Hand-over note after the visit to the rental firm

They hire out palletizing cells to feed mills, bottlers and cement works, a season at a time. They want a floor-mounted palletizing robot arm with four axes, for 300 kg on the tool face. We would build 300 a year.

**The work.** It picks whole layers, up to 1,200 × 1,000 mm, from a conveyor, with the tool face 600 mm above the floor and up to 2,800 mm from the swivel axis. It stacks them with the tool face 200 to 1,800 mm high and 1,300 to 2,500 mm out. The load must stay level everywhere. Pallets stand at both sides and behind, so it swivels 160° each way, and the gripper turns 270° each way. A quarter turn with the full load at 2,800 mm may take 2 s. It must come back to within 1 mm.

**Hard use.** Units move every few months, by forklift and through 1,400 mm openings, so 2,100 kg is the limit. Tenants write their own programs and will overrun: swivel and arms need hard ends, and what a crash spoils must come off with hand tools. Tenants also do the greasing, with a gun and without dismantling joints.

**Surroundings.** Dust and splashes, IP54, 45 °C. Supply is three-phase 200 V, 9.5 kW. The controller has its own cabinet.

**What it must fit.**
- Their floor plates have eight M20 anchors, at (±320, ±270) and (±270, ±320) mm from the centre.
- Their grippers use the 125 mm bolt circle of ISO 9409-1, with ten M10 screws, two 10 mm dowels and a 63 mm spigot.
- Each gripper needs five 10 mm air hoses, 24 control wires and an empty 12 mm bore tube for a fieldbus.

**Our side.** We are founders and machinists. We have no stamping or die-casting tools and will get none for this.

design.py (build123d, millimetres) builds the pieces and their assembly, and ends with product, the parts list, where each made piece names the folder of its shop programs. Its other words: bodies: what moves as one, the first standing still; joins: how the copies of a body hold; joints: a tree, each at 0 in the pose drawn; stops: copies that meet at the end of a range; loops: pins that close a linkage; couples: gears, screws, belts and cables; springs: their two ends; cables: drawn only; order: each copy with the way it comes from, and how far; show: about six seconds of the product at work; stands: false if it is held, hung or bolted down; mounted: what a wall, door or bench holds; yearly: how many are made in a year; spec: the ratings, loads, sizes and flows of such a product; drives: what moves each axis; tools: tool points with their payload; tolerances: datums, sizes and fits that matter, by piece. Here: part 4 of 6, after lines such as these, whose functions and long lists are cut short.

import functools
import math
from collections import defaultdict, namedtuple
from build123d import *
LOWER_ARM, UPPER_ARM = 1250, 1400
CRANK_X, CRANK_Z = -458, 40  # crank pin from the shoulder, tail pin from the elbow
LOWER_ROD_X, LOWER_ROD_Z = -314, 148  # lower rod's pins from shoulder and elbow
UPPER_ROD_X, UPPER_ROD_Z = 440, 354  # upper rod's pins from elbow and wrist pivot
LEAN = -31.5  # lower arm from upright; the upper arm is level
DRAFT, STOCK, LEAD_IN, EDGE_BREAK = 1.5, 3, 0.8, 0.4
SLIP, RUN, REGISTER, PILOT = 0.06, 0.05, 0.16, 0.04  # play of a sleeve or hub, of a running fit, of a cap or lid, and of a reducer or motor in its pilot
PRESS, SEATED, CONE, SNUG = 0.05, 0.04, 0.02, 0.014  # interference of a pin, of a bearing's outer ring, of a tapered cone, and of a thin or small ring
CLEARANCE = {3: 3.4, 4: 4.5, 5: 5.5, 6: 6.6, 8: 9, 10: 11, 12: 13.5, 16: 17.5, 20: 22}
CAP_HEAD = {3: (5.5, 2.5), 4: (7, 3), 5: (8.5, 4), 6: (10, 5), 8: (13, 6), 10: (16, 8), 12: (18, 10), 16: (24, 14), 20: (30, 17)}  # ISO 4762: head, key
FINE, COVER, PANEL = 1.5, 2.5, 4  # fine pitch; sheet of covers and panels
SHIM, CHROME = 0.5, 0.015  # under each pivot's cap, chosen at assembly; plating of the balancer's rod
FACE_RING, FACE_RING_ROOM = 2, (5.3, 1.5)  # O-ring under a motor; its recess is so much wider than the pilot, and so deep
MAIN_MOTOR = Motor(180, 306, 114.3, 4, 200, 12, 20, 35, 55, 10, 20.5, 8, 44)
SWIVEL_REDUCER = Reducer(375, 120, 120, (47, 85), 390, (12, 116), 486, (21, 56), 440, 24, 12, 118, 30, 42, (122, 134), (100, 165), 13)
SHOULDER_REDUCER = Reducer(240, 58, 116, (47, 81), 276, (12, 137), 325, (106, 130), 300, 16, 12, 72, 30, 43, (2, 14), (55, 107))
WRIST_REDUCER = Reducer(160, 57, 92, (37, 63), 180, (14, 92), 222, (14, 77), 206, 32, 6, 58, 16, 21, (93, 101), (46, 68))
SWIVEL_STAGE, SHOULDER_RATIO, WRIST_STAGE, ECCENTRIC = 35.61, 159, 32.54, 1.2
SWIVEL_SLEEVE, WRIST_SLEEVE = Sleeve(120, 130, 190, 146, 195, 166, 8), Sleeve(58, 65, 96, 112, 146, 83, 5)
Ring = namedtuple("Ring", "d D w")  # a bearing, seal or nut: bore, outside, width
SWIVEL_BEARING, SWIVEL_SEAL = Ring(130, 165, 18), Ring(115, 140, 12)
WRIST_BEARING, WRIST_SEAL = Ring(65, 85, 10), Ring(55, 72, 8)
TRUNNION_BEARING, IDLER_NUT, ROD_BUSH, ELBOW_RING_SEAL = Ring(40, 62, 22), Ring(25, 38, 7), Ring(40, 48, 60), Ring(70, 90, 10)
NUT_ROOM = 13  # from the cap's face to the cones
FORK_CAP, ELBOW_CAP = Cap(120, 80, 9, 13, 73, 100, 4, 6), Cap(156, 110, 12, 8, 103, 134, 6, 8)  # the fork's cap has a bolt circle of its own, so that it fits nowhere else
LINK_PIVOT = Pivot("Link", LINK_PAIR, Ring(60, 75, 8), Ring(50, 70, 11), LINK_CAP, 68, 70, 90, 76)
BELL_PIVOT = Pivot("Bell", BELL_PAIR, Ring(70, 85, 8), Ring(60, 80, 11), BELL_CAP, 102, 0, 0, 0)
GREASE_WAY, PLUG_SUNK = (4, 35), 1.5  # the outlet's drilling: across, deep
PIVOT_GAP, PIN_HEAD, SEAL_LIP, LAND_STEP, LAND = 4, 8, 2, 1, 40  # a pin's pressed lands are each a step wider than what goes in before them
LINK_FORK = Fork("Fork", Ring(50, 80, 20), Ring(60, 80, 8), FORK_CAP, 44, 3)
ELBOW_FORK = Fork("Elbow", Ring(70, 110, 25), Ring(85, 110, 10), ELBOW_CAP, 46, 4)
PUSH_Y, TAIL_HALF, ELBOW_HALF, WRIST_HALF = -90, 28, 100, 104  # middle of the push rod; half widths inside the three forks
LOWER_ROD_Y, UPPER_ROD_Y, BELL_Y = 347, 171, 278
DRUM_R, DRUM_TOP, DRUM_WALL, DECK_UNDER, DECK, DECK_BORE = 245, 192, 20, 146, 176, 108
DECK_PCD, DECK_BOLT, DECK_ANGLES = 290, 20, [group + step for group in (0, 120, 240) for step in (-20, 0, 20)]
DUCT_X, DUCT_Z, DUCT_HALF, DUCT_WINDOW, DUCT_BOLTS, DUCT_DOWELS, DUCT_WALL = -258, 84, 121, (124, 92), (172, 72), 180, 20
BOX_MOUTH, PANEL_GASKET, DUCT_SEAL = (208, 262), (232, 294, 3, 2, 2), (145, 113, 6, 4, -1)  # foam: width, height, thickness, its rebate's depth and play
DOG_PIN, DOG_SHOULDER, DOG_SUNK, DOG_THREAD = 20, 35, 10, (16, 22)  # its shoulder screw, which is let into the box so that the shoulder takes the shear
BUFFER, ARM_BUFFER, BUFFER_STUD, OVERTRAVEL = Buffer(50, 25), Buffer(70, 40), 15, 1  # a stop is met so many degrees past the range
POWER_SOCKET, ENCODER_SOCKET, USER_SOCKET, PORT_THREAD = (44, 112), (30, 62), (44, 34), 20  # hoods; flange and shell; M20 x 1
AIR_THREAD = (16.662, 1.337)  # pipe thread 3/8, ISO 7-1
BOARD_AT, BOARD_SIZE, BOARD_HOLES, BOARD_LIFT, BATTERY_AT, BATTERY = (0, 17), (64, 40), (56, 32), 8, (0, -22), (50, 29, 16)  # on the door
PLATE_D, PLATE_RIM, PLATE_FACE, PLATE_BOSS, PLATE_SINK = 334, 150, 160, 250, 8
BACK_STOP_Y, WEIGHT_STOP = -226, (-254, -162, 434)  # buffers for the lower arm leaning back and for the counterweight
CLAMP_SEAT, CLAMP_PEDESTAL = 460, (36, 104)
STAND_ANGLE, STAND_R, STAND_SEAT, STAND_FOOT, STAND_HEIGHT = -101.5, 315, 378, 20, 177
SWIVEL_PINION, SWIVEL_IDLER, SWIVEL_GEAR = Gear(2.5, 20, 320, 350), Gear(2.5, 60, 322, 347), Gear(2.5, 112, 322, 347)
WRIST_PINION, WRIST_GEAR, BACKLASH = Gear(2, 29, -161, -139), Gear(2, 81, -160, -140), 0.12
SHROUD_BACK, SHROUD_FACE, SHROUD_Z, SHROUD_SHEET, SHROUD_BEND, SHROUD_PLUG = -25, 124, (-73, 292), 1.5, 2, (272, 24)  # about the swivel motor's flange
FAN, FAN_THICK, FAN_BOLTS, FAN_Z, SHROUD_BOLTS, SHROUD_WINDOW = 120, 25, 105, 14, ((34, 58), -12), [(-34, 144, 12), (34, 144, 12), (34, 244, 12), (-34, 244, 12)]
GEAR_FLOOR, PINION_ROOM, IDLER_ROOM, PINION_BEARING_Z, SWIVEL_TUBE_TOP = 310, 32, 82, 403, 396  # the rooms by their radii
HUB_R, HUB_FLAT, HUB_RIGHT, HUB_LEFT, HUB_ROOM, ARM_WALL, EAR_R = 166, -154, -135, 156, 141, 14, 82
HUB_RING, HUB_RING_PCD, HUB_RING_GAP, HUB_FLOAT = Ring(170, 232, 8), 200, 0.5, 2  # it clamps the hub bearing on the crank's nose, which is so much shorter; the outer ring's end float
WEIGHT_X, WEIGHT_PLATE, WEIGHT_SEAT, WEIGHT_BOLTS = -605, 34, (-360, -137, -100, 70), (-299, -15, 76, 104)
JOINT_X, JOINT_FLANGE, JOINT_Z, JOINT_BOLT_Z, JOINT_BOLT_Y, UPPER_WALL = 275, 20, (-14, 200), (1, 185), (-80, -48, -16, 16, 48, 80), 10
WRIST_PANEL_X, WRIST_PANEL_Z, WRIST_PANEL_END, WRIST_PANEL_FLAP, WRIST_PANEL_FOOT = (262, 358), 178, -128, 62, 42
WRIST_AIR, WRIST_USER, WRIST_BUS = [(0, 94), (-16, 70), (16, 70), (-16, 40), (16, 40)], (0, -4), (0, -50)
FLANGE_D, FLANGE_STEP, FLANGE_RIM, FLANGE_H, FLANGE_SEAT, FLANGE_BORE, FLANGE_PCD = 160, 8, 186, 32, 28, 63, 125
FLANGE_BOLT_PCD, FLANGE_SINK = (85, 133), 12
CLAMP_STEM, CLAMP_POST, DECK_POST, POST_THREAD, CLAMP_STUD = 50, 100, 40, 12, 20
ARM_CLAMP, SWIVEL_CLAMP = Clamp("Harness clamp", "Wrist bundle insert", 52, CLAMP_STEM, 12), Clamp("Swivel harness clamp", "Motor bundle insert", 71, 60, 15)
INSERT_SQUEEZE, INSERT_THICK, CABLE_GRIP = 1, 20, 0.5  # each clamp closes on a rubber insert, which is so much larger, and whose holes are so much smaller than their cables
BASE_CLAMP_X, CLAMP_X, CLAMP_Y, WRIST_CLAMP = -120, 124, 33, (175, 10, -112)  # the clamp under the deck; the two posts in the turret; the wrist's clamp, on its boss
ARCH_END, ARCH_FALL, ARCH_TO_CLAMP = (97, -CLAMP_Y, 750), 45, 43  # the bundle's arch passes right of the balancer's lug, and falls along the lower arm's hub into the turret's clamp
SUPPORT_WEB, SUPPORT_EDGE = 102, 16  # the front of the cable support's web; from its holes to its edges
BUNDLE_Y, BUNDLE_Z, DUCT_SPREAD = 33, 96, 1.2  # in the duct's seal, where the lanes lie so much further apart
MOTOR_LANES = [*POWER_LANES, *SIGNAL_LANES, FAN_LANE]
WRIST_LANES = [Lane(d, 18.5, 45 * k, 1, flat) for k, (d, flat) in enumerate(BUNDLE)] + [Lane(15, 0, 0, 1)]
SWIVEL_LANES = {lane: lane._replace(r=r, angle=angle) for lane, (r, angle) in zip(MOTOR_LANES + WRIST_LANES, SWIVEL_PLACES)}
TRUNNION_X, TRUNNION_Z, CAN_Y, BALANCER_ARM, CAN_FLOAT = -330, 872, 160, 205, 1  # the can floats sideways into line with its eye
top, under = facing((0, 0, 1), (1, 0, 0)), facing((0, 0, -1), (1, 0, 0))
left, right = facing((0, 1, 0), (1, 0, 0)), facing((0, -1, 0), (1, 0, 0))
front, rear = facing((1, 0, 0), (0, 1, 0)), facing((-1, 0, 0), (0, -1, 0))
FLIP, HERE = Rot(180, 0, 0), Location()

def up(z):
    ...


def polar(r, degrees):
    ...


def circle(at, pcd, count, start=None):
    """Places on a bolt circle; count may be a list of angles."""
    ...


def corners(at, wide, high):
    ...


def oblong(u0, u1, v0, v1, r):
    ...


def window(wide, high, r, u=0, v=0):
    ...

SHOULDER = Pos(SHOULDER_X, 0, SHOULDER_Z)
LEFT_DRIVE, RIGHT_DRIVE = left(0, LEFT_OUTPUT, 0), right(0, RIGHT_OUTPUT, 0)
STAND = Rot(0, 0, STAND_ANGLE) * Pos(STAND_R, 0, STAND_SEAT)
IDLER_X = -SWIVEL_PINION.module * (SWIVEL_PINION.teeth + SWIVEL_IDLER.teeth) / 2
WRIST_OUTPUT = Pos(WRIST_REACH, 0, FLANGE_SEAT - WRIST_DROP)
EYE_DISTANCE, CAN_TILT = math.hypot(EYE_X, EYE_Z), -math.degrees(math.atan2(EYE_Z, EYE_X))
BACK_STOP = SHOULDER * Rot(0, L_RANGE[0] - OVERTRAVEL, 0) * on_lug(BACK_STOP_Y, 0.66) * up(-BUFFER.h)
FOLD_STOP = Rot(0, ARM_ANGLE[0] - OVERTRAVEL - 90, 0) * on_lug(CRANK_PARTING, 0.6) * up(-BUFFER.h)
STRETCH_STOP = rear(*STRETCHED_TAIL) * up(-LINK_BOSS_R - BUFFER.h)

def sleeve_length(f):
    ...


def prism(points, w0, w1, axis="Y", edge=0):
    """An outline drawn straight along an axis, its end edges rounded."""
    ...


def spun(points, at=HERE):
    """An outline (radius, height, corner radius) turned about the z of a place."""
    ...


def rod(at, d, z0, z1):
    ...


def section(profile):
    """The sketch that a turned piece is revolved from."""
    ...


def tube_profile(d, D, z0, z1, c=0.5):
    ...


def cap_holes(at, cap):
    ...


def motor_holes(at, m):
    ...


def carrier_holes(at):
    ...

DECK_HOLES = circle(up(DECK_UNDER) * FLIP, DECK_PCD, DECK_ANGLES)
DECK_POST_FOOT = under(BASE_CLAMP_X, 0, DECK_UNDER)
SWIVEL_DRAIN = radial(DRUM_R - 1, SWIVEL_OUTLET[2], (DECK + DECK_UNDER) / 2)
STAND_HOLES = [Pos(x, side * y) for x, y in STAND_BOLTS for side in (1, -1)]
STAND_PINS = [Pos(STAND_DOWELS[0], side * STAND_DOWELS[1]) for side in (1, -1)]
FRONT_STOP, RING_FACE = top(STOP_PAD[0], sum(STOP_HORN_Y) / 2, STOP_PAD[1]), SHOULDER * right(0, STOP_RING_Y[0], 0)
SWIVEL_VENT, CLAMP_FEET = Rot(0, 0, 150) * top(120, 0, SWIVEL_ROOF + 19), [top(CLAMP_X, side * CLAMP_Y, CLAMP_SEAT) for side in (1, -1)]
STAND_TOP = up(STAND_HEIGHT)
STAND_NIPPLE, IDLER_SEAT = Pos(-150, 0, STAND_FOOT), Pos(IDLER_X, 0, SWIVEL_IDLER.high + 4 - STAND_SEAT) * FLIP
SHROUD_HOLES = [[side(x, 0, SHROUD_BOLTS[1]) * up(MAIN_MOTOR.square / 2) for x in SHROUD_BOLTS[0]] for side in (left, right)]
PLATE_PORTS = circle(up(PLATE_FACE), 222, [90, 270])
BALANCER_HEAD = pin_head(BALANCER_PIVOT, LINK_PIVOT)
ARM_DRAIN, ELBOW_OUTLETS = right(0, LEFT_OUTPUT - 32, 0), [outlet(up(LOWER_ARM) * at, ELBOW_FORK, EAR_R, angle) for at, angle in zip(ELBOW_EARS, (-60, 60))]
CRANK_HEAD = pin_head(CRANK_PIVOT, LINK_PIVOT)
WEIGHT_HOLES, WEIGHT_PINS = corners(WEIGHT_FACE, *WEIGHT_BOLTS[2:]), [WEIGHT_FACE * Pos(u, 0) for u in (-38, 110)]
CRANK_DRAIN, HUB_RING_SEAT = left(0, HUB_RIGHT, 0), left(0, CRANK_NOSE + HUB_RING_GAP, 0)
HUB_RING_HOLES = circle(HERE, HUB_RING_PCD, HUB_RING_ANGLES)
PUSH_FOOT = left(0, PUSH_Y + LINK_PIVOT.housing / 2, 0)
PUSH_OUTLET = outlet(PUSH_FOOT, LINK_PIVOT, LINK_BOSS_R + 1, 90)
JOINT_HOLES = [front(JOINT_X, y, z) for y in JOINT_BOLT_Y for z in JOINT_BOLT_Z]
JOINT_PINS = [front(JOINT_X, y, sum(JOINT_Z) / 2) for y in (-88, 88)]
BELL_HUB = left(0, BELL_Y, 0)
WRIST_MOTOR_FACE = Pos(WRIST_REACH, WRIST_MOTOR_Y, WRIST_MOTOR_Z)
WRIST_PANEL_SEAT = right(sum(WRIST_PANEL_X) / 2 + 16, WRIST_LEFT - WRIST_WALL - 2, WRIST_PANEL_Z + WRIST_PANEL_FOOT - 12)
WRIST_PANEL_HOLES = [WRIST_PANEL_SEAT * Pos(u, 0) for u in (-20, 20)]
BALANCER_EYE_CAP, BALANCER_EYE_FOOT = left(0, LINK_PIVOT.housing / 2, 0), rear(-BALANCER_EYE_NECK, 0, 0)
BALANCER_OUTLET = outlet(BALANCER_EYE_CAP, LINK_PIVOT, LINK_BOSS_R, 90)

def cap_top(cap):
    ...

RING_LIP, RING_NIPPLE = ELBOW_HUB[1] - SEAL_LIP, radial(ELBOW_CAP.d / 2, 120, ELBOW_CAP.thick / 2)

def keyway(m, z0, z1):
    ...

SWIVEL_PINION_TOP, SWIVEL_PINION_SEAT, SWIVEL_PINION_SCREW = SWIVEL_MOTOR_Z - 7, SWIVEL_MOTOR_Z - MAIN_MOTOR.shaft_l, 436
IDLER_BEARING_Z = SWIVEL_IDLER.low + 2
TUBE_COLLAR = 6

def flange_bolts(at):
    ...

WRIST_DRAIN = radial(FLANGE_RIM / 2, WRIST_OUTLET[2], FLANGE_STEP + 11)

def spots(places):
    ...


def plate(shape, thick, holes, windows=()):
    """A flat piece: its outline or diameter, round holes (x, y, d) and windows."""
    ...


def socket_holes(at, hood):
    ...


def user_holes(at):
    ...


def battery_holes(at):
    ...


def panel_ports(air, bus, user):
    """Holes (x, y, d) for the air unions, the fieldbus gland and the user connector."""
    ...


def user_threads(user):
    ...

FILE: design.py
def in_duct(lane):
    """Where a cable passes the duct's seal: to the left of its middle, and above it."""
    down, aside = polar(lane.r * DUCT_SPREAD, lane.angle)
    return lane.side * BUNDLE_Y + aside, BUNDLE_Z - DUCT_Z - down


def duct_seal_flat():
    """It goes onto the cables before their contacts do, and is pushed into its rebate, which grips it."""
    return window(*DUCT_SEAL[:2], 10), DUCT_SEAL[2], [(*in_duct(lane), lane.d - CABLE_GRIP) for lane in MOTOR_LANES + WRIST_LANES]


def make_duct_seal():
    return plate(*duct_seal_flat())


def insert_flat(clamp, lanes):
    """Like the duct's seal, it goes onto the cables before their contacts do."""
    return clamp.bore + INSERT_SQUEEZE, INSERT_THICK, [(*polar(lane.r, lane.angle), lane.d - CABLE_GRIP) for lane in lanes]


def make_motor_bundle_insert():
    """At both ends of the swivel's bundle: it grips the main motors' cables, and the wrist's beside them."""
    return plate(*insert_flat(SWIVEL_CLAMP, SWIVEL_LANES.values()))


def make_wrist_bundle_insert():
    return plate(*insert_flat(ARM_CLAMP, WRIST_LANES))


WRIST_PANEL = Pos(sum(WRIST_PANEL_X) / 2, 0, WRIST_PANEL_Z)
WRIST_PANEL_BACK, BEND_R = WRIST_PANEL_SEAT.position.Y, 8


def make_wrist_panel():
    """A shelf with a foot turned up against the wrist's wall and a flap turned down beside the motor."""
    back, end, t, r = WRIST_PANEL_BACK, WRIST_PANEL_END, PANEL, BEND_R
    side = [(back, WRIST_PANEL_FOOT), (back - t, WRIST_PANEL_FOOT), (back - t, t, r), (end, t, r + t), (end, -WRIST_PANEL_FLAP), (end + t, -WRIST_PANEL_FLAP), (end + t, 0, r), (back, 0, r + t)]
    half = (WRIST_PANEL_X[1] - WRIST_PANEL_X[0]) / 2
    with BuildPart() as panel:
        add(prism(side, -half, half, "X"))
        for x, y, d in panel_ports(WRIST_AIR, WRIST_BUS, WRIST_USER) + user_threads(WRIST_USER):
            with Locations((x, y, t)):
                Hole(d / 2, t)
        add([rod(WRIST_PANEL.inverse() * at, CLEARANCE[6], -1, t + 1) for at in WRIST_PANEL_HOLES], mode=Mode.SUBTRACT)
    return panel.part


SUPPORT_SEAT, SUPPORT_HOLES = CLAMP_SEAT + CLAMP_POST, [at * up(CLAMP_POST) for at in CLAMP_FEET]
TURRET_CLAMP = Pos(*ARCH_END) * Rot(0, ARCH_FALL, 0) * Pos(ARCH_TO_CLAMP, 0)
SUPPORT_TAB = TURRET_CLAMP * up(-SWIVEL_CLAMP.stem)
SUPPORT_KNEE = (SUPPORT_WEB - SUPPORT_TAB.position.X) / math.cos(math.radians(ARCH_FALL))  # from the tab's hole to the web


def make_cable_support():
    """A foot on the turret's two posts, a web, and a tab that leans back and carries the swivel bundle's upper clamp."""
    t, r, toe, half = PANEL, BEND_R, CLAMP_X + SUPPORT_EDGE, CLAMP_Y + SUPPORT_EDGE
    tab = [(SUPPORT_KNEE, 0, r + t), (-SUPPORT_EDGE, 0, 0), (-SUPPORT_EDGE, -t, 0), (SUPPORT_KNEE - t * math.tan(math.radians(ARCH_FALL / 2)), -t, r)]
    foot = [(SUPPORT_WEB - t, SUPPORT_SEAT, r + t), (toe, SUPPORT_SEAT), (toe, SUPPORT_SEAT + t), (SUPPORT_WEB, SUPPORT_SEAT + t, r)]
    places = [((SUPPORT_TAB * Pos(u, 0, w)).position, corner) for u, w, corner in tab]
    with BuildPart() as support:
        add(prism(foot + [(p.X, p.Z, corner) for p, corner in places], -half, half))
        add([rod(at, CLEARANCE[8], -1, t + 1) for at in (*SUPPORT_HOLES, SUPPORT_TAB * FLIP)], mode=Mode.SUBTRACT)
    return support.part


FAN_FACE, FAN_BACK = front(SHROUD_FACE, 0, FAN_Z), up(-FAN_THICK) * FLIP


def make_fan_shroud():
    """It leads the fan's air up along the swivel motor."""
    half, t, r = MAIN_MOTOR.square / 2, SHROUD_SHEET, SHROUD_BEND
    side = [(SHROUD_BACK, half, 0), (SHROUD_BACK, half + t, 0), (SHROUD_FACE + t, half + t, r + t)]
    inside = [(SHROUD_FACE, half, r)]
    with BuildPart() as shroud:
        add(prism([*side, *[(x, -y, c) for x, y, c in side[::-1]], *[(x, -y, c) for x, y, c in inside], *inside], *SHROUD_Z, "Z"))
        add([rod(FAN_FACE, FAN - 4, -1, 3), rod(front(SHROUD_FACE, 0, SHROUD_PLUG[0]), SHROUD_PLUG[1], -1, 3), *(rod(at, CLEARANCE[4], -1, 3) for at in corners(FAN_FACE, FAN_BOLTS, FAN_BOLTS))], mode=Mode.SUBTRACT)
        add([rod(at, CLEARANCE[6], -1, 3) for side in SHROUD_HOLES for at in side], mode=Mode.SUBTRACT)
        add(prism(SHROUD_WINDOW, SHROUD_FACE - 1, SHROUD_FACE + 3, "X"), mode=Mode.SUBTRACT)
    return shroud.part


def make_battery_board():
    return plate(window(*BOARD_SIZE, 2), 1.6, [(x, y, 3.2) for x, y in spots(corners(HERE, *BOARD_HOLES))])


# ================================================================ bought parts
def hexagon(across, z0, z1):
    return prism([polar(across / math.sqrt(3), 60 * k) for k in range(6)], z0, z1, "Z")


def pieced(profile, plus=(), minus=()):
    with BuildPart() as part:
        revolve(section(profile), Axis.Z)
        if plus:
            add(list(plus))
        if minus:
            add(list(minus), mode=Mode.SUBTRACT)
    return part.part


def make_cap_screw(d, length):
    head, key = CAP_HEAD[d]
    return pieced([(0, -length), (d / 2, -length, min(0.12 * d, 0.6)), (d / 2, 0), (head / 2, 0), (head / 2, d, d / 12), (0, d)], minus=[hexagon(key, 0.45 * d, d)])


def make_button_screw(d, key):
    """ISO 7380, 12 long."""
    head = [(r * d, z * d) for r, z in ((0.875, 0), (0.875, 0.1), (0.75, 0.28), (0.57, 0.45), (0.4, 0.55), (0, 0.55))]
    return pieced([(0, -12), (d / 2, -12, 0.6), (d / 2, 0), *head], minus=[hexagon(key, 0.22 * d, d)])


def make_nut(d, across, high):
    with BuildPart() as nut:
        with BuildSketch():
            RegularPolygon(across / 2, 6, major_radius=False)
            Circle(d / 2, mode=Mode.SUBTRACT)
        extrude(amount=high)
    return nut.part


def make_shim(cap):
    return pieced(oblong(cap.abutment / 2, cap.bore / 2 - 0.15, 0, SHIM, 0.05))


def make_dowel(d, length):
    return pieced([(0, 0), (d / 2, 0, d / 10), (d / 2, length, d / 10), (0, length)])


def make_o_ring(seat):
    with BuildPart() as ring:
        Torus(seat / 2 - 0.8, 1.5)
    return ring.part


def make_face_ring(m):
    with BuildPart() as ring:
        Torus((m.pilot + FACE_RING) / 2 + 0.05, FACE_RING / 2)
    return ring.part


def o_groove(seat, z):
    return spun(oblong(seat / 2 - 2.3, seat / 2 + 1, z - 2, z + 2, 0))


def make_lip_seal(s):
    r, R = s.d / 2, (s.D + PRESS) / 2
    return pieced([(r, 0), (R, 0, 0.5), (R, s.w), (R - 2, s.w), (R - 2, 2), (r + 2.5, 2), (r + 2.5, s.w - 1), (r, s.w - 1)])


def make_bearing_nut(n):
    slots = [Rot(0, 0, 90 * k) * prism(oblong(n.D / 2 - 2.5, n.D, -3, 3, 0), -1, n.w + 1, "Z") for k in range(4)]
    return pieced([(n.d / 2, 0, 0.5), (n.D / 2, 0, 3), (n.D / 2, n.w, 0.5), (n.d / 2, n.w, 0.5)], minus=slots)


def make_pair_outer(b):
    """Two cups and their spacer ring, back to back."""
    R, short = b.D / 2, b.T - b.C
    return pieced([(R - 2.5, short), (R, short, 0.3), (R, b.w - short, 0.3), (R - 2.5, b.w - short), (R - 6.5, b.w - b.T), (R - 6.5, b.T)])


def make_pair_inner(b):
    """Two cones with their rollers, and their spacer ring."""
    r, R = b.d / 2, b.D / 2 - RUN
    rollers = [(r + 6, 0), (r + 6, 1.5), (R - 2.5, 1.5), (R - 2.5, b.T - b.C), (R - 6.5, b.T), (r + 4, b.T)]
    return pieced([(r, 0, 0.5), *rollers, *[(x, b.w - z) for x, z in rollers[::-1]], (r, b.w, 0.5)])


def make_cup(b):
    R = b.D / 2
    return pieced([(R - 3, 4), (R, 4, 0.5), (R, b.w, 0.5), (R - 7, b.w)])


def make_cone(b):
    r, R = b.d / 2, b.D / 2 - RUN
    return pieced([(r, 0, 0.5), (r + 7, 0), (r + 7, 2), (R - 3, 2), (R - 3, 4), (R - 7 + 8 / (b.w - 4), b.w - 2), (r + 3, b.w - 2), (r + 3, b.w), (r, b.w, 0.5)])


def race(b, play):
    mid, ball = (b.D + b.d) / 4 + (b.D - b.d) / 14, min(b.D - b.d, 2 * b.w) / 14
    return [(mid - play, b.w / 2 - 2 * ball), (mid + ball - play, b.w / 2 - ball / 2), (mid + ball - play, b.w / 2 + ball / 2), (mid - play, b.w / 2 + 2 * ball)]


def make_outer_ring(b):
    way = race(b, 0)
    return pieced([(way[0][0], 0), (b.D / 2, 0, 0.5), (b.D / 2, b.w, 0.5), (way[0][0], b.w), *way[::-1]])


def make_inner_ring(b):
    """With its balls and their cage."""
    way, land = race(b, RUN), b.d / 2 + (b.D - b.d) / 7
    return pieced([(b.d / 2, 0, 0.5), (land, 0), (land, 1), (way[0][0], 1), *way, (way[0][0], b.w - 1), (land, b.w - 1), (land, b.w), (b.d / 2, b.w, 0.5)])


def make_plain_ring(d, D, z0, z1):
    return pieced(tube_profile(d, D, z0, z1))


def make_needle_outer(b, raceway):
    """With its needles, their cage and its seal."""
    return make_plain_ring(raceway, b.D, 0, b.w)


def make_needle_inner(b, raceway):
    """It has no ribs, and slides into the needles."""
    return make_plain_ring(b.d, raceway - RUN, 0, b.w)


# A servo motor stands on its flange, its shaft toward -z and its sockets toward +x.
def motor_rooms(m):
    """Diameter and ends of the stator, the brake and the encoder."""
    return [(round(d * m.square), round(a * m.length), round(b * m.length)) for d, a, b in ((0.86, 0.14, 0.62), (0.74, 0.72, 0.82), (0.5, 0.86, 0.94))]


def motor_bearings(m):
    b = Ring(m.shaft + 5, 2 * m.shaft + 10, m.shaft // 2)
    return b, [4, round(0.635 * m.length)]


def motor_sockets(m):
    """Places and thread sizes of the power socket and the encoder socket."""
    return [(front(m.square / 2 + 14, 0, round(0.68 * m.length)), m.plug), (front(m.square / 2 + 2, 0, round(0.89 * m.length)), 16)]


def make_motor_frame(m):
    half, waist, (b, seats) = m.square / 2, round(0.78 * m.length), motor_bearings(m)
    notch = m.pcd / 2 / math.sqrt(2) - CAP_HEAD[m.bolt][0] / 2 - 3
    quarter = [(half - 2, notch - 8, 8), (notch + 4, notch - 4, 5), (notch - 4, notch + 4, 5), (notch - 8, half - 2, 8)]
    body = [(*polar(math.hypot(u, v), math.degrees(math.atan2(v, u)) + 90 * k), r) for k in range(4) for u, v, r in quarter]
    with BuildPart() as frame:
        add([prism(window(m.square, m.square, 14), 0, m.flange, "Z"), prism(body, m.flange, waist, "Z"), rod(HERE, m.pilot, -m.pilot_h, 0)])
        add(spun([(0, waist), (half - 3, waist), (half - 5, m.length - 6, half / 4), (half / 2, m.length - 6), (half / 2 - 4, m.length), (0, m.length)]))
        for (at, d), size in zip(motor_sockets(m), (m.plug + 22, 28)):
            add([at * prism(window(size, size, 6), -24, 0, "Z", 2), rod(at, d, 0, 10)])
        rooms = [rod(HERE, d, z0, z1) for d, z0, z1 in motor_rooms(m)] + [rod(HERE, b.D, z, z + b.w) for z in seats] + [rod(HERE, b.d + 1, -m.pilot_h, 0.9 * m.length)]
        add(rooms + [rod(at, CLEARANCE[m.bolt], 0, m.flange) for at in motor_holes(HERE, m)], mode=Mode.SUBTRACT)
    return frame.part


def make_motor_stator(m):
    (d, z0, z1), bore_d = motor_rooms(m)[0], round(0.54 * m.square)
    head = (z1 - z0) // 9
    return pieced([(bore_d / 2 + 6, z0 + 1), (d / 2 - 8, z0 + 1), (d / 2 - 8, z0 + head), (d / 2, z0 + head), (d / 2, z1 - head), (d / 2 - 8, z1 - head), (d / 2 - 8, z1 - 1), (bore_d / 2 + 6, z1 - 1), (bore_d / 2 + 6, z1 - head), (bore_d / 2, z1 - head), (bore_d / 2, z0 + head), (bore_d / 2 + 6, z0 + head)])


def make_motor_rotor(m):
    (_, z0, z1), r, journal = motor_rooms(m)[0], round(0.54 * m.square) / 2 - 0.8, (motor_bearings(m)[0].d - RUN) / 2
    head, end = (z1 - z0) // 9, motor_rooms(m)[2][2] - 6
    shaft = [(0, -m.shaft_l), (m.shaft / 2, -m.shaft_l, 1), (m.shaft / 2, -m.pilot_h - 1), (journal, -m.pilot_h - 1), (journal, z0 + head), (r, z0 + head), (r, z1 - head), (journal, z1 - head)]
    key = prism(oblong(0, m.key_top, -m.key / 2, m.key / 2, 0), 5 - m.shaft_l, -m.pilot_h - 5, "Z")
    return pieced([*shaft, (journal, end), (0, end)], [key], [rod(HERE, m.tap, -m.shaft_l, 22 - m.shaft_l)])


def make_motor_bearing(m):
    b = motor_bearings(m)[0]
    return make_plain_ring(b.d, b.D, 0, b.w)


def make_motor_brake(m):
    (d, z0, z1), hub = motor_rooms(m)[1], motor_bearings(m)[0].d / 2 + 0.2
    return pieced([(hub + 8, z0), (d / 2, z0), (d / 2, z1 - 13), (d / 2 - 9, z1 - 13), (d / 2 - 9, z1 - 7), (d / 2, z1 - 7), (d / 2, z1 - 1), (hub, z1 - 1), (hub, z1 - 13), (hub + 8, z1 - 13)])


def make_motor_encoder(m):
    (d, z0, z1), hub = motor_rooms(m)[2], motor_bearings(m)[0].d / 2 + 0.2
    return pieced([(hub, z0), (d / 2, z0), (d / 2, z1 - 1, 2), (0, z1 - 1), (0, z1 - 5), (hub, z1 - 5)])


def plug_elbow(m):
    """How high above its socket a power plug's lead leaves, and how far to the side."""
    return m.plug + 18, m.plug + 14


def make_power_plug(m):
    """Angled; its lead leaves toward -y."""
    r, (high, out) = m.plug / 2, plug_elbow(m)
    elbow = [rod(up(high) * Rot(90, 0, 0), 2 * r, -10, out - 10), rod(up(high) * Rot(90, 0, 0), 2 * r - 6, out - 10, out)]
    return pieced([(r, 0), (r + 6, 0, 1), (r + 6, 22, 1), (r + 2, 22), (r + 2, high + r + 1, 6), (0, high + r + 1), (0, 10), (r, 10)], elbow)


def make_encoder_plug():
    return pieced([(8, 0), (11.5, 0, 1), (11.5, 18, 1), (9, 18), (9, 32), (6, 40), (0, 40), (0, 10), (8, 10)])


# A cycloidal reducer has its output face at z = 0 and its motor above; the teeth inside it are not drawn.
def main_bearings(r):
    b = Ring(2 * r.posts[1] + 10 + 4 * (r.out > 200), r.pilot - 14, r.discs[0] - 18)
    return b, [r.discs[0] - 2 - b.w, r.discs[1] + 2]


def cranks(r):
    return circle(HERE, 2 * r.orbit, 3, 0)


def posts(r, play):
    inner, outer = r.posts[0] - play, r.posts[1] + play
    return [Rot(0, 0, 60 + 120 * k) * prism([(*polar(inner, -24 - play), 5), (*polar(outer, -30 - play), 5), (*polar(outer, -15), 20), (*polar(outer, 0), 20), (*polar(outer, 15), 20), (*polar(outer, 30 + play), 5), (*polar(inner, 24 + play), 5)], r.discs[0] - 1, r.discs[1] + 1, "Z") for k in range(3)]


def make_reducer_case(r):
    (z0, z1), (f0, f1), (b, seats), R = r.case, r.flange_z, main_bearings(r), r.pilot / 2
    outside = [*([(R, z0, 1), (R, f0)] if f0 > z0 else []), (r.flange / 2, f0, 1), (r.flange / 2, f1, 0.5), (R, f1), (R, z1, LEAD_IN)]
    ring = r.posts[1] + 9 + ECCENTRIC
    inside = [(b.D / 2, z1), (b.D / 2, seats[1]), (ring, seats[1]), (ring, seats[0] + b.w), (b.D / 2, seats[0] + b.w), (b.D / 2, seats[0]), (r.out / 2 + RUN, seats[0]), (r.out / 2 + RUN, z0)]
    holes = [rod(at, CLEARANCE[r.bolt], f0, f1) for at in circle(HERE, r.pcd, r.count)]
    holes += [rod(at, CAP_HEAD[r.bolt][0] + 2, f0, f0 + r.sunk) for at in circle(HERE, r.pcd, r.count) if r.sunk]
    return pieced([*outside, *inside], minus=[*holes, o_groove(r.pilot, f1 + 3.5)])


def outlet_port(r, port):
    return rod(Pos(*polar(*port[1:])), port[0], 0, r.discs[0])


def make_reducer_carrier(r, holes, seal=None):
    (d0, d1), (b, seats) = r.discs, main_bearings(r)
    journal, step = (b.d - RUN) / 2, seats[0] - 0.2
    mouth = [(r.bore / 2, TUBE_COLLAR), (seal.d / 2 + 5, TUBE_COLLAR), (seal.d / 2 + 5, 0, 0.5)] if seal else [(r.bore / 2, 0)]
    with BuildPart() as carrier:
        revolve(section([*mouth, (r.out / 2, 0, LEAD_IN), (r.out / 2, step), (journal, step), (journal, d0), (r.bore / 2, d0)]), Axis.Z)
        add([*posts(r, 0), spun(oblong(r.bore / 2, journal, d1, r.height, 0))])
        rooms = [rod(at, r.crank, d0 - 12 if seal else 0, r.height) for at in cranks(r)]
        if not seal:
            rooms += [*(rod(at, 2 * r.planet + 4, 0, r.planet_z[1] + 2) for at in cranks(r))]
        add(rooms, mode=Mode.SUBTRACT)
        add(holes, mode=Mode.SUBTRACT)
    return carrier.part


def make_reducer_disc(r):
    """Drawn about the reducer's axis; the second disc is the first turned over."""
    thick = (r.discs[1] - r.discs[0]) / 2 - 1
    rooms = [rod(at * Pos(0, ECCENTRIC), 1.5 * r.crank, -1, 200) for at in cranks(r)] + [up(-r.discs[0]) * post for post in posts(r, 3)] + [rod(HERE, r.bore + 6, -1, 200)]
    with BuildPart() as disc:
        with BuildSketch(Plane.XY.offset(0.5)):
            with Locations((0, ECCENTRIC)):
                Circle(r.posts[1] + 8.5)
        extrude(amount=thick)
        add(rooms, mode=Mode.SUBTRACT)
    return disc.part


def make_reducer_crankshaft(r):
    (d0, d1), (p0, p1) = r.discs, r.planet_z
    low, high, middle = min(p0, d0 - 12), max(p1, r.height - 2), (d0 + d1) / 2
    throws = [rod(Pos(0, way * ECCENTRIC), 1.5 * r.crank, z0, z1) for way, z0, z1 in ((1, d0 + 0.5, middle - 0.5), (-1, middle + 0.5, d1 - 0.5))]
    return pieced([(0, low), (r.crank / 2, low), (r.crank / 2, high), (0, high)], [*throws, rod(HERE, 2 * r.planet, p0, p1)])


def make_reducer_bearing(r):
    b = main_bearings(r)[0]
    return pieced(tube_profile(b.d, b.D, 0, b.w, 1))


def make_input_gear():
    r, m, face = SHOULDER_REDUCER, MAIN_MOTOR, PLATE_FACE
    gear, seat = r.orbit - r.planet - 0.5, face - m.shaft_l
    skin = [(7.5, r.planet_z[0]), (gear, r.planet_z[0], 1), (gear, r.planet_z[1] + 2), (18, r.planet_z[1] + 2), (18, 78), (27, 86), (27, face - 7, 1)]
    return pieced([*skin, (m.shaft / 2, face - 7, 0.5), (m.shaft / 2, seat), (4.5, seat), (4.5, seat - 64), (7.5, seat - 64)], minus=[keyway(m, seat + 3, face)])


def make_input_sleeve(r, s):
    gear, foot = r.orbit - r.planet - 0.5, r.height + RUN
    skin = [(s.bore / 2, foot), (gear, foot), (gear, r.planet_z[1] + 2), (s.flange / 2, r.planet_z[1] + 2), (s.flange / 2, s.seat), (s.nose / 2, s.seat), (s.nose / 2, s.top, LEAD_IN), (s.bore / 2, s.top)]
    return pieced(skin, minus=[rod(at, s.bolt, r.planet_z[1], s.seat) for at in circle(HERE, s.pcd, 6)])


def make_grease_nipple():
    return pieced([(0, -7), (5, -7, 0.5), (5, 0), (5, 4), (2.4, 6), (2.4, 8), (3.2, 9), (3.2, 11), (2, 12.5), (0, 12.5)], [hexagon(12, 0, 4)])


def make_flush_nipple():
    return pieced([(0, -5.5), (3, -5.5, 0.4), (3, 0), (3, 3), (2.4, 3), (1, 1.5), (0, 1.5)], [hexagon(7, 0, 1.5) - rod(HERE, 5, 1, 2)])


def make_drain_plug():
    return pieced([(0, -8), (5, -8, 0.5), (5, 0, 0.5), (0, 0)], minus=[hexagon(5, -4, 0)])


def make_set_screw(length):
    """ISO 4026, M8."""
    return pieced([(0, -length), (4, -length, 0.6), (4, 0), (0, 0)], minus=[hexagon(4, -5, 0)])


def make_buffer(b):
    return pieced([(0, -BUFFER_STUD), (5, -BUFFER_STUD, 0.6), (5, 0), (b.d / 2, 0), (b.d / 2, b.h, 2), (0, b.h)])


def make_shoulder_screw():
    r, head, (d, length) = (DOG_PIN - RUN) / 2, DOG_SHOULDER + 14, DOG_THREAD
    return pieced([(0, -length), (d / 2, -length, 0.6), (d / 2, 0), (r, 0), (r, DOG_SHOULDER), (15, DOG_SHOULDER), (15, head, 1), (0, head)], minus=[hexagon(10, head - 7, head)])


def make_air_union():
    r = PORT_THREAD / 2
    return pieced([(5, -24), (8.5, -24, 1), (8.5, -12), (r, -12, 0.5), (r, 1), (5, 1)], [hexagon(23, 0, 12)], [rod(HERE, AIR_THREAD[0], 2, 12), rod(HERE, 10, 0, 2)])


def make_air_plug():
    r = AIR_THREAD[0] / 2
    return pieced([(0, 4), (r, 4, 0.8), (r, 14, 0.8), (0, 14)], minus=[hexagon(8, 7, 15)])


def make_tube_gland():
    r = PORT_THREAD / 2
    return pieced([(7.5, -12), (r, -12, 0.5), (r, 0), (12, 6), (12, 20, 3), (6, 20), (6, 0), (7.5, 0)], [hexagon(26, 0, 6) - rod(HERE, 16, 0, 6)])


def make_user_connector():
    side, d = USER_SOCKET
    return pieced([(0, -18), (d / 2, -18, 1), (d / 2, 12), (d / 2 + 3, 12), (d / 2 + 3, 28, 2), (0, 28)], [prism(window(side, side, 4), 0, 3, "Z")], [rod(at, CLEARANCE[3], 0, 3) for at in user_holes(HERE)])


def make_harness_socket(hood):
    w, h = hood
    with BuildPart() as socket:
        add([prism(window(w + 2, h + 20, 4), 0, 5, "Z"), prism(window(w, h, 5), 5, 28, "Z"), prism(window(w - 9, h - 9, 3), -18, 0, "Z")])
        add([prism(window(w - 8, h - 8, 3), 14, 28, "Z"), *(rod(at, CLEARANCE[4], 0, 5) for at in socket_holes(HERE, hood))], mode=Mode.SUBTRACT)
    return socket.part


def make_battery():
    w, h, t = BATTERY
    with BuildPart() as pack:
        add([prism(window(w, h, 6), 0, t, "Z"), prism(window(w + 18, 12, 4), 0, 4, "Z")])
        add([rod(at, CLEARANCE[4], 0, 4) for at in battery_holes(HERE)], mode=Mode.SUBTRACT)
    return pack.part


def make_board_spacer():
    return pieced([(0, -PANEL), (1.5, -PANEL), (1.5, 0), (2, 0), (2, 1), (0, 1)], [hexagon(5.5, 0, BOARD_LIFT)], [rod(HERE, 3, 2, BOARD_LIFT)])


def make_earth_lug():
    return plate([(-6, -6, 5), (24, -4, 1), (24, 4, 1), (-6, 6, 5)], 1, [(0, 0, CLEARANCE[6])])


def make_fan():
    half = FAN / 2
    blade = Rot(35, 0, 0) * prism(oblong(15, half - 7, -14, 14, 8), -0.8, 0.8, "Z")
    with BuildPart() as fan:
        add(prism(window(FAN, FAN, 6), -FAN_THICK, 0, "Z"))
        add([rod(HERE, FAN - 5, -FAN_THICK, 0), *(rod(at, 4, -FAN_THICK, 0) for at in corners(HERE, FAN_BOLTS, FAN_BOLTS))], mode=Mode.SUBTRACT)
        add([rod(HERE, 42, -FAN_THICK, -2), *(Rot(0, 0, a) * prism(window(FAN - 2, 5, 0), -FAN_THICK, 2 - FAN_THICK, "Z") for a in (0, 90))])
        add([Rot(0, 0, 360 * k / 7) * up(-12) * blade for k in range(7)])
    return fan.part


def make_fan_guard():
    reach, bolts = FAN_BOLTS / math.sqrt(2), corners(HERE, FAN_BOLTS, FAN_BOLTS)
    with BuildPart() as guard:
        add([Rot(0, 0, a) * prism(window(2 * reach, 4, 0), 0, 1.6, "Z") for a in (45, 135)])
        add([rod(at, 11, 0, 1.6) for at in bolts])
        add([spun(oblong(r - 0.8, r + 0.8, 1, 2.8, 0)) for r in range(10, FAN // 2, 7)])
        add([rod(at, CLEARANCE[4], 0, 2) for at in bolts], mode=Mode.SUBTRACT)
    return guard.part


def make_harness_clamp(c):
    """Its ring lies about x."""
    ring = spun(oblong(c.bore / 2, c.bore / 2 + 4, -10, 10, 1), front(0, 0, c.stem))
    return pieced([(4, 0), (8, 0, 0.5), (8, c.stem - c.bore / 2 - 1), (0, c.stem - c.bore / 2 - 1), (0, c.thread), (4, c.thread)], [ring])


def make_clamp_post(length):
    return pieced([(0, -POST_THREAD), (4, -POST_THREAD, 0.6), (4, length + POST_THREAD, 0.6), (0, length + POST_THREAD)], [hexagon(13, 0, length)])


# ================================================================ where each copy sits, and how it goes in
FLOOR = Rot(0, 0, 180)
AT_SHOULDER = FLOOR * SHOULDER
AT_ARM = AT_SHOULDER * Rot(0, LEAN, 0)
AT_ELBOW = AT_ARM * up(LOWER_ARM) * Rot(0, -LEAN, 0)
AT_WRIST = AT_ELBOW * Pos(UPPER_ARM, 0, 0)
AT_PUSH = AT_SHOULDER * Pos(CRANK_X, 0, CRANK_Z) * Rot(0, LEAN, 0)
AT_LOWER_ROD = AT_SHOULDER * Pos(LOWER_ROD_X, LOWER_ROD_Y, LOWER_ROD_Z) * Rot(0, LEAN - 90, 0)
AT_UPPER_ROD = AT_ELBOW * Pos(UPPER_ROD_X, UPPER_ROD_Y, UPPER_ROD_Z)
AT_CAN = FLOOR * Pos(TRUNNION_X, CAN_Y, TRUNNION_Z) * Rot(0, CAN_TILT, 0)
AT_EYE = AT_CAN * Pos(EYE_DISTANCE, 0, 0)
AT_SWIVEL, AT_STAND, AT_FLANGE = FLOOR * up(DECK), FLOOR * STAND, AT_WRIST * WRIST_OUTPUT

PLACES, BODIES, JOINS, SCREWS = defaultdict(list), defaultdict(list, base=[]), [], set()


def point(at, x=0, y=0, z=0):
    return [round(v, 3) for v in (at * Pos(x, y, z)).position]


def heading(at, x=0, y=0, z=1):
    return [round(v, 5) for v in (at * Pos(x, y, z)).position - at.position]


def fit(piece, body, *places):
    """Adds copies of a piece to a body, and gives their names."""
    names = [f"{piece}-{len(PLACES[piece]) + k + 1}" for k in range(len(places))]
    PLACES[piece] += places
    BODIES[body] += names
    return names


def put(names, way=None, travel=0):
    """One step: these come from the side that the z of way points to."""
    return [{"put": names, **({"from": heading(way), "travel": travel} if way else {})}]


def mount(piece, body, at, travel, way=None, pressed_in=None):
    names = fit(piece, body, at)
    JOINS.extend([[names[0], pressed_in, "press"]] if pressed_in else [])
    return put(names, way or at, travel)


def group(name, steps, way, travel):
    return [{"group": name, "steps": steps}, *put(["@" + name], way, travel)]


def screw_name(d, length):
    """Class 12.9. The thread lock also seals those whose holes run into a grease room."""
    return f"Screw M{d}x{length}" + ", thread lock" * (d >= 5)


def screws(body, d, length, places, grip, travel=0):
    SCREWS.add((d, length))
    return put(fit(screw_name(d, length), body, *(at * up(grip) for at in places)), places[0], travel or length + 2)


def dowels(body, d, length, places, pressed_in):
    names = fit(f"Dowel {d}x{length}", body, *(at * up(-length / 2) for at in places))
    JOINS.extend([name, pressed_in, "press"] for name in names)
    return put(names, places[0], length)


def bearing(name, at, outer_body, inner_body, housing=None, shaft=None, parts=("outer", "inner")):
    """Both rings of a bearing, with the copies that they are pressed into or onto."""
    rings = fit(f"{name} {parts[0]}", outer_body, at) + fit(f"{name} {parts[1]}", inner_body, at)
    JOINS.extend([ring, seat, "press"] for ring, seat in zip(rings, (housing, shaft)) if seat)
    return rings


def coming(piece):
    return f"{piece}-{len(PLACES[piece]) + 1}"


def shim_name(cap):
    return "Fork shim" if cap is FORK_CAP else f"Shim {cap.bore}"


def capped(piece, body, at, cap):
    """The shim is chosen so that the cap seats, on liquid gasket, with the cups just tight. The elbow's ring comes with its seal."""
    steps = mount(shim_name(cap), body, at * up(-cap.spigot), cap.spigot + 4)
    if piece == "Elbow ring":
        ring = put(fit(piece, body, at)) + mount("Elbow ring seal", body, at * up(RING_LIP) * FLIP, 30, pressed_in="Elbow ring-1")
        steps += group("elbow ring", ring + mount("Flush nipple", body, at * RING_NIPPLE, 8), at, 140)
    else:
        steps += mount(piece, body, at, cap.spigot + 4) + mount("Flush nipple", body, at * up(cap_top(cap)), 8)
    return steps + screws(body, cap.bolt, 16 + 4 * (cap.bolt > 6), cap_holes(at, cap), cap.thick - 3)


def lined_clamp(body, at, travel, c=ARM_CLAMP):
    """The cables run along its x."""
    along = Vector(heading(at, 1, 0, 0))
    seat = Location(Plane((at * up(c.stem)).position, Vector(heading(FROM_LEFT)).cross(along), along)) * up(-INSERT_THICK / 2)
    JOINS.append([coming(c.insert), coming(c.name), "clamp"])
    return mount(c.name, body, at, travel) + mount(c.insert, body, seat, INSERT_THICK + 2)


def clamped(body, at, travel):
    return mount("Clamp stud", body, at * up(CLAMP_STUD / 2), travel) + lined_clamp(body, at, travel)


def sideways(steps, onward):
    """These come in from the side first, where there is no straight way in."""
    return [{"put": s["put"], "path": [[v * (s["travel"] + 8) for v in s["from"]], onward]} for s in steps]


def plugged(body, frame, mouths):
    """A pivot is filled until clean grease comes out, and then plugged."""
    return [step for at in mouths for step in mount("Drain plug", body, frame * at * up(-PLUG_SUNK), 12)]


def covered(piece, body, at, holes, clamp=None):
    cover = mount(piece, body, at, 10)
    if clamp is not None:
        parts = cover + lined_clamp(body, at * FLIP * Rot(0, 0, clamp), 10) + put(fit("Clamp screw", body, at * up(COVER)), at, 14)
        cover = group(cover[0]["put"][0].lower(), parts, at, 90)
    return cover + put(fit("Cover screw", body, *(h * up(COVER) for h in holes)), at, 14)


def overhung(p, at, housing, body, pin_body, head=None, eye=None):
    """An overhung pivot: the steps that fill its housing, and those that press the chilled pin into its eye and close it. The bell crank's pin is the elbow shaft.
    For pressing, a forked packer fills the gap between eye and housing, and the anvil stands on the housing's open cap face."""
    pin, depth = coming(f"{p.name} pin") if head else "Elbow shaft-1", NUT_ROOM + p.pair.w
    filling = mount(f"{p.name} seal", body, at * up(SEAL_LIP - p.housing), p.housing, pressed_in=housing)
    filling += put(bearing(f"{p.name} bearing", at * up(-depth), body, pin_body, housing, pin), at, depth + 2)
    closing = []
    if head:
        closing = mount(f"{p.name} pin", pin_body, head * FLIP * up(p.housing + PIVOT_GAP + p.eye), p.housing + p.eye + 8, head, eye) + screws(pin_body, 6, 20, circle(head, p.head_pcd, 4), PIN_HEAD)
    return filling, closing + mount(f"{p.name} nut", pin_body, at * up(-NUT_ROOM), 16) + capped(f"{p.name} cap", body, at, p.cap)


def forked(f, at, half, pin, middle, middle_body, fork, fork_body, caps):
    """The pin is chilled and drawn into the middle link up to its collar, and a sleeve goes onto its other end; then each ear takes seal and bearing.
    Shims and caps come last, so that the press's anvil backs the pin's far end for both cones."""
    steps = mount(pin, middle_body, at, 2 * (half + f.gap + f.ear), pressed_in=middle) + mount(f"{f.name} sleeve", middle_body, at * FLIP * up(half), f.ear + 8)
    for side in (at, at * FLIP):
        steps += mount(f"{f.name} seal", fork_body, side * up(half + f.gap + SEAL_LIP), f.ear + 2, pressed_in=fork)
        steps += put(bearing(f"{f.name} bearing", side * up(half + sleeve_length(f)), fork_body, middle_body, fork, f"{pin}-1", ("cup", "cone")), side, f.ear)
    for side, cap in zip((at, at * FLIP), caps):
        steps += capped(cap, fork_body, side * up(half + f.gap + f.ear), f.cap)
    return steps


def motor(size, m, at, body, rotor_body, turn=HERE):
    seats = motor_bearings(m)[1]
    names = [name for part in ("frame", "stator", "brake", "encoder") for name in fit(f"{size} motor {part}", body, at)]
    return put(names + fit(f"{size} motor bearing", body, *(at * up(z) for z in seats)) + fit(f"{size} motor rotor", rotor_body, at * turn))


def face_ring(size, body, at):
    return mount(f"{size} motor O-ring", body, at * up(-FACE_RING_ROOM[1] / 2), 4)


def motor_fastened(size, m, at, body):
    (power, _), (encoder, _) = motor_sockets(m)
    return screws(body, m.bolt, {12: 40, 8: 30}[m.bolt], motor_holes(at, m), m.flange) + mount(f"{size} power plug", body, at * power, 12) + mount("Encoder plug", body, at * encoder, 12)


def reducer(size, r, case_at, at, case_body, carrier_body):
    names = fit(f"{size} reducer case", case_body, case_at) + fit(f"{size} reducer bearing", case_body, *(at * up(z) for z in main_bearings(r)[1]))
    names += fit(f"{size} reducer carrier", carrier_body, at) + fit(f"{size} reducer disc", carrier_body, at * up(r.discs[0]), at * up(r.discs[1]) * FLIP)
    names += fit(f"{size} reducer crankshaft", carrier_body, *(at * c for c in cranks(r)))
    return put(names) + [{"put": fit(f"{size} O-ring", case_body, at * up(r.flange_z[1] + 3.5)), "in_place": "opened"}]


def hollow_drive(size, r, s, g, seal, b, at, housing, case_body, carrier_body):
    """On the bench the reducer's input takes its centre gear, and stands on the press's anvil for its bearing. They slide into the upturned housing
    after the seal, and the reducer follows with its cable tube."""
    gear_body, below = f"{size.lower()} centre gear", at * FLIP
    steps = mount(f"{size} tube seal", case_body, at * up(s.top + 2 + seal.w) * FLIP, s.top, pressed_in=housing)
    gear = put(fit(f"{size} reducer input", gear_body, at)) + mount(f"{size} centre gear", gear_body, at * up(s.seat - g.low), s.top - s.seat + 2)
    gear += screws(gear_body, s.bolt, {8: 25, 5: 20}[s.bolt], circle(at * up(s.seat), s.pcd, 6), g.high - g.low - s.bolt - 1)
    gear += put(bearing(f"{size} gear bearing", at * up(s.top - b.w), case_body, gear_body, shaft=f"{size} reducer input-1"), at, b.w + 2)
    steps += group(f"{size.lower()} input", gear, below, s.top)
    unit = reducer(size, r, at, at, case_body, carrier_body) + mount(f"{size} cable tube", carrier_body, at, s.top + 40, below, f"{size} reducer carrier-1")
    case_holes = circle(at * up(r.flange_z[1]) * FLIP, r.pcd, r.count)
    return steps + group(f"{size.lower()} reducer", unit, below, s.top + 40) + screws(case_body, r.bolt, {12: 45, 6: 75}[r.bolt], case_holes, r.flange_z[1] - r.flange_z[0] - r.sunk)


def shoulder_drive(axis, at, arm_at, body, turn):
    """The reducer's output is seated dry, with a bead of liquid gasket round its pilot. Grease goes in at the plate, whose plug lets the air out, and leaves in the hub."""
    r, face = SHOULDER_REDUCER, at * up(PLATE_FACE) * Rot(0, 0, turn)
    steps = group(f"{axis} reducer", reducer("Shoulder", r, at, arm_at, "turret", body), at, 170) + screws(body, 16, 140, carrier_holes(arm_at), r.height)
    steps += mount("Motor plate", "turret", at, 30) + screws("turret", r.bolt, 60, circle(at, r.pcd, r.count), PLATE_RIM - PLATE_SINK)
    steps += mount("Grease nipple", "turret", at * PLATE_PORTS[turn > 0], 10) + mount("Drain plug", "turret", at * PLATE_PORTS[turn < 0], 10)
    drive = motor("Main", MAIN_MOTOR, face, "turret", f"{axis} rotor") + mount("Shoulder reducer input", f"{axis} rotor", at * Rot(0, 0, turn), 60, at * FLIP)
    drive += screws(f"{axis} rotor", 8, 80, [face * up(-MAIN_MOTOR.shaft_l) * FLIP], 64)
    return steps + face_ring("Main", "turret", face) + group(f"{axis} motor", drive, at, 170) + motor_fastened("Main", MAIN_MOTOR, face, "turret")


def meshing(toward, turn, wheel, mate):
    """How far the mate is turned to mesh with a wheel that is turned by turn, when it lies in that direction."""
    return (toward + 180 - (180 - (toward - turn) * wheel.teeth) / mate.teeth) % (360 / mate.teeth)


def panel_fittings(body, at, air, bus, user):
    ports = [at * Pos(*p) for p in air]
    steps = put(fit("Air union", body, *ports), at, 28) + put(fit("Air plug", body, *ports), at, 12) + mount("Fieldbus gland", body, at * Pos(*bus), 12)
    steps += put(fit("Bulkhead nut", body, *(at * Pos(*p, -PANEL) * FLIP for p in (*air, bus))), at * FLIP, 24)
    return steps + mount("User connector", body, at * Pos(*user), 22) + screws(body, 3, 6, user_holes(at * Pos(*user)), 3)


def levelling_rod(name, r, at):
    body, along = name.lower(), at * front(0, 0, 0)
    tube, eyes = fit(f"{name} tube", body, at), fit(f"{name} eye", body, at * FLIP, at * Pos(r.length, 0, 0) * Rot(0, 180, 0))
    JOINS.extend([eye, tube[0], "weld"] for eye in eyes)  # MAG butt welds all round, dressed flush
    return put(tube) + put(eyes[:1], along * FLIP, 30) + put(eyes[1:], along, 30)


def ringed_trunnion(piece, at, ring_at):
    """On the bench it stands on its head on the press's anvil, and its bearing's inner ring is pressed down to the shoulder.
    On the robot its seat enters the bracket first, and guides the greased ring through the seal into the needles."""
    return put(fit(piece, "turret", at)) + mount("Trunnion bearing inner", "turret", ring_at, TRUNNION_BEARING.w + 2, at * FLIP, f"{piece}-1")


ABOVE, BELOW, BEHIND, FROM_LEFT = FLOOR, FLOOR * FLIP, FLOOR * rear(0, 0, 0), FLOOR * left(0, 0, 0)

# base and swivel, which are joined upside down on a trestle; grease goes in at the motor stand and out at the drum, and the roof's plug lets the air out
swivel = put(fit("Turret", "turret", FLOOR))
swivel += hollow_drive("Swivel", SWIVEL_REDUCER, SWIVEL_SLEEVE, SWIVEL_GEAR, SWIVEL_SEAL, SWIVEL_BEARING, AT_SWIVEL, "Turret-1", "turret", "base")
swivel += mount("Base", "base", FLOOR, 60, BELOW) + screws("base", DECK_BOLT, 60, [FLOOR * at for at in DECK_HOLES], 0)
swivel += mount("Deck post", "base", FLOOR * DECK_POST_FOOT, DECK_UNDER) + lined_clamp("base", FLOOR * DECK_POST_FOOT * up(DECK_POST), DECK_UNDER, SWIVEL_CLAMP)
ORDER = group("swivel", swivel, None, 0) + mount("Drain plug", "base", FLOOR * SWIVEL_DRAIN, 10) + mount("Drain plug", "turret", FLOOR * SWIVEL_VENT, 10)
ORDER += mount("Arm buffer", "turret", FLOOR * FRONT_STOP, 18) + mount("Buffer", "turret", FLOOR * top(*WEIGHT_STOP), 18)
ORDER += put(fit("Clamp post", "turret", *(FLOOR * at for at in CLAMP_FEET)), ABOVE, POST_THREAD + 2) + mount("Cable support", "turret", FLOOR, POST_THREAD + 2)
ORDER += put(fit("Support nut", "turret", *(FLOOR * at * up(PANEL) for at in SUPPORT_HOLES)), ABOVE, POST_THREAD)
clamp_step, insert_step = lined_clamp("turret", FLOOR * SUPPORT_TAB, 10, SWIVEL_CLAMP)
screw_steps = sideways(mount("Clamp screw", "turret", FLOOR * SUPPORT_TAB * FLIP * up(PANEL), 100), heading(ABOVE, z=650))  # down into the empty tub, and up through the tab
ORDER += [clamp_step, *screw_steps, insert_step]

AT_IDLER, AT_PINION, AT_SWIVEL_MOTOR = AT_STAND * Pos(IDLER_X, 0, -STAND_SEAT), AT_STAND * up(-STAND_SEAT), AT_STAND * STAND_TOP
stand = put(fit("Motor stand", "turret", AT_STAND)) + mount("Idler pin", "turret", AT_IDLER, 45, BELOW, "Motor stand-1")
IDLER_TURN = meshing(0, -STAND_ANGLE, SWIVEL_GEAR, SWIVEL_IDLER)
idler = put(fit("Swivel idler", "swivel idler", AT_IDLER * Rot(0, 0, IDLER_TURN)))
idler += put(bearing("Idler bearing", AT_IDLER * up(IDLER_BEARING_Z), "swivel idler", "turret", "Swivel idler-1", "Idler pin-1"), BELOW, 26)
stand += group("idler", idler, BELOW, 36) + mount("Idler nut", "turret", AT_IDLER * up(IDLER_BEARING_Z) * FLIP, 12)
ORDER += dowels("turret", 10, 24, [AT_STAND * at for at in STAND_PINS], "Turret-1") + group("motor stand", stand, ABOVE, 75)  # on liquid gasket
ORDER += sideways(screws("turret", 10, 40, [AT_STAND * at for at in STAND_HOLES[:3]], STAND_FOOT, STAND_HEIGHT + 60), [0, 250, 0])  # past the top of the stand, under the back stop
ORDER += screws("turret", 10, 40, [AT_STAND * at for at in STAND_HOLES[3:]], STAND_FOOT) + mount("Grease nipple", "turret", AT_STAND * STAND_NIPPLE, 10)
PINION_TURN = Rot(0, 0, meshing(0, IDLER_TURN, SWIVEL_IDLER, SWIVEL_PINION))
drive = motor("Main", MAIN_MOTOR, AT_SWIVEL_MOTOR, "turret", "swivel rotor", PINION_TURN) + mount("Swivel pinion", "swivel rotor", AT_PINION * PINION_TURN, 60, BELOW)
drive += screws("swivel rotor", 8, 80, [AT_PINION * up(SWIVEL_PINION_SCREW) * FLIP], 0)
drive += put(bearing("Pinion bearing", AT_PINION * up(PINION_BEARING_Z), "turret", "swivel rotor", shaft="Swivel pinion-1"), BELOW, 100)
AT_FAN = AT_SWIVEL_MOTOR * FAN_FACE
shroud = put(fit("Fan shroud", "turret", AT_SWIVEL_MOTOR)) + mount("Fan", "turret", AT_FAN, 200, AT_FAN * FLIP) + mount("Fan guard", "turret", AT_FAN * up(SHROUD_SHEET), 10)
shroud += mount("Fan guard", "turret", AT_FAN * FAN_BACK, 200) + screws("turret", 4, 12, corners(AT_FAN * FAN_BACK, FAN_BOLTS, FAN_BOLTS), 1.6)
shroud = group("fan", shroud + screws("turret", 4, 12, corners(AT_FAN, FAN_BOLTS, FAN_BOLTS), SHROUD_SHEET + 1.6), AT_FAN, 170)
for side in SHROUD_HOLES:
    shroud += screws("turret", 6, 12, [AT_SWIVEL_MOTOR * at for at in side], SHROUD_SHEET)
ORDER += group("swivel motor", drive, ABOVE, 245) + motor_fastened("Main", MAIN_MOTOR, AT_SWIVEL_MOTOR, "turret") + shroud

# lower arm, crank and push rod, between the cheeks
arms = put(fit("Lower arm", "lower arm", AT_ARM)) + mount("Drain plug", "lower arm", AT_ARM * ARM_DRAIN, 10)
arms += mount("Buffer", "lower arm", AT_ARM * STRETCH_STOP, 18)
crank = put(fit("Crank", "crank", AT_SHOULDER)) + dowels("crank", 12, 30, [AT_SHOULDER * at * FLIP for at in WEIGHT_PINS], "Crank-1")
crank += put(bearing("Hub bearing", AT_ARM * left(0, HUB_RIGHT, 0), "lower arm", "crank", shaft="Crank-1"), FROM_LEFT, 30)  # warmed
crank += mount("Hub ring", "crank", AT_SHOULDER * HUB_RING_SEAT, 10) + screws("crank", 8, 25, [AT_SHOULDER * HUB_RING_SEAT * at for at in HUB_RING_HOLES], HUB_RING.w)
crank += mount("Drain plug", "crank", AT_SHOULDER * CRANK_DRAIN, 10) + mount("Buffer", "crank", AT_SHOULDER * FOLD_STOP, 18)
crank += mount("Counterweight", "crank", AT_SHOULDER, 30, BEHIND) + screws("crank", 16, 65, [AT_SHOULDER * at for at in WEIGHT_HOLES], WEIGHT_PLATE)
filling, closing = overhung(LINK_PIVOT, AT_PUSH * PUSH_FOOT, "Push rod-1", "push rod", "crank", AT_SHOULDER * CRANK_HEAD, "Crank-1")
crank += group("push rod", put(fit("Push rod", "push rod", AT_PUSH)) + filling, FROM_LEFT, 40) + closing + plugged("push rod", AT_PUSH, [PUSH_OUTLET])
arms += group("crank", crank, FROM_LEFT * FLIP, 140)
filling, closing = overhung(LINK_PIVOT, AT_EYE * BALANCER_EYE_CAP, "Balancer eye-1", "balancer rod", "lower arm", AT_ARM * BALANCER_HEAD, "Lower arm-1")
arms += group("balancer eye", put(fit("Balancer eye", "balancer rod", AT_EYE)) + filling, FROM_LEFT, 40) + closing + plugged("balancer rod", AT_EYE, [BALANCER_OUTLET])
ORDER += [{"group": "lower arm", "steps": arms}, *sideways(put(["@lower arm"], FROM_LEFT, 6), heading(ABOVE * Rot(0, 15, 0), z=500))]  # the finger passes inside the cheek
ORDER += mount("Buffer", "turret", FLOOR * BACK_STOP, 18)
ORDER += shoulder_drive("L", AT_SHOULDER * LEFT_DRIVE, AT_ARM * LEFT_DRIVE, "lower arm", 90) + shoulder_drive("U", AT_SHOULDER * RIGHT_DRIVE, AT_SHOULDER * RIGHT_DRIVE, "crank", -90)

# upper arm and bell crank
upper = put(fit("Elbow housing", "upper arm", AT_ELBOW)) + dowels("upper arm", 10, 24, [AT_ELBOW * at for at in JOINT_PINS], "Elbow housing-1")
upper += mount("Forearm", "upper arm", AT_ELBOW, 20, BEHIND * FLIP)
upper += [step for row in (JOINT_HOLES[::2], JOINT_HOLES[1::2]) for step in screws("upper arm", 12, 40, [AT_ELBOW * at for at in row], JOINT_FLANGE)]
ORDER += group("upper arm", upper, ABOVE, 180)
ORDER += forked(ELBOW_FORK, AT_ARM * up(LOWER_ARM) * left(0, 0, 0), ELBOW_HALF, "Elbow shaft", "Elbow housing-1", "upper arm", "Lower arm-1", "lower arm", ("Elbow ring", "Elbow cap"))
hub = overhung(BELL_PIVOT, AT_ELBOW * BELL_HUB, "Bell crank-1", "bell crank", "upper arm")
ORDER += group("bell crank", put(fit("Bell crank", "bell crank", AT_ELBOW)) + hub[0], FROM_LEFT, 110) + hub[1]
ORDER += forked(LINK_FORK, AT_ELBOW * left(CRANK_X, PUSH_Y, CRANK_Z), TAIL_HALF, "Tail pin", "Push rod-1", "push rod", "Elbow housing-1", "upper arm", ("Fork cap", "Fork cap"))

# wrist
AT_WRIST_MOTOR, AT_WRIST_PANEL = AT_WRIST * WRIST_MOTOR_FACE, AT_WRIST * WRIST_PANEL
wrist = put(fit("Wrist housing", "wrist", AT_WRIST))
wrist += hollow_drive("Wrist", WRIST_REDUCER, WRIST_SLEEVE, WRIST_GEAR, WRIST_SEAL, WRIST_BEARING, AT_FLANGE, "Wrist housing-1", "wrist", "flange")
wrist += mount("Tool flange", "flange", AT_FLANGE * up(-FLANGE_SEAT), 10, BELOW) + screws("flange", 10, 30, flange_bolts(AT_FLANGE * FLIP), FLANGE_SEAT - FLANGE_SINK)
wrist += mount("Drain plug", "flange", AT_FLANGE * up(-FLANGE_SEAT) * WRIST_DRAIN, 10)
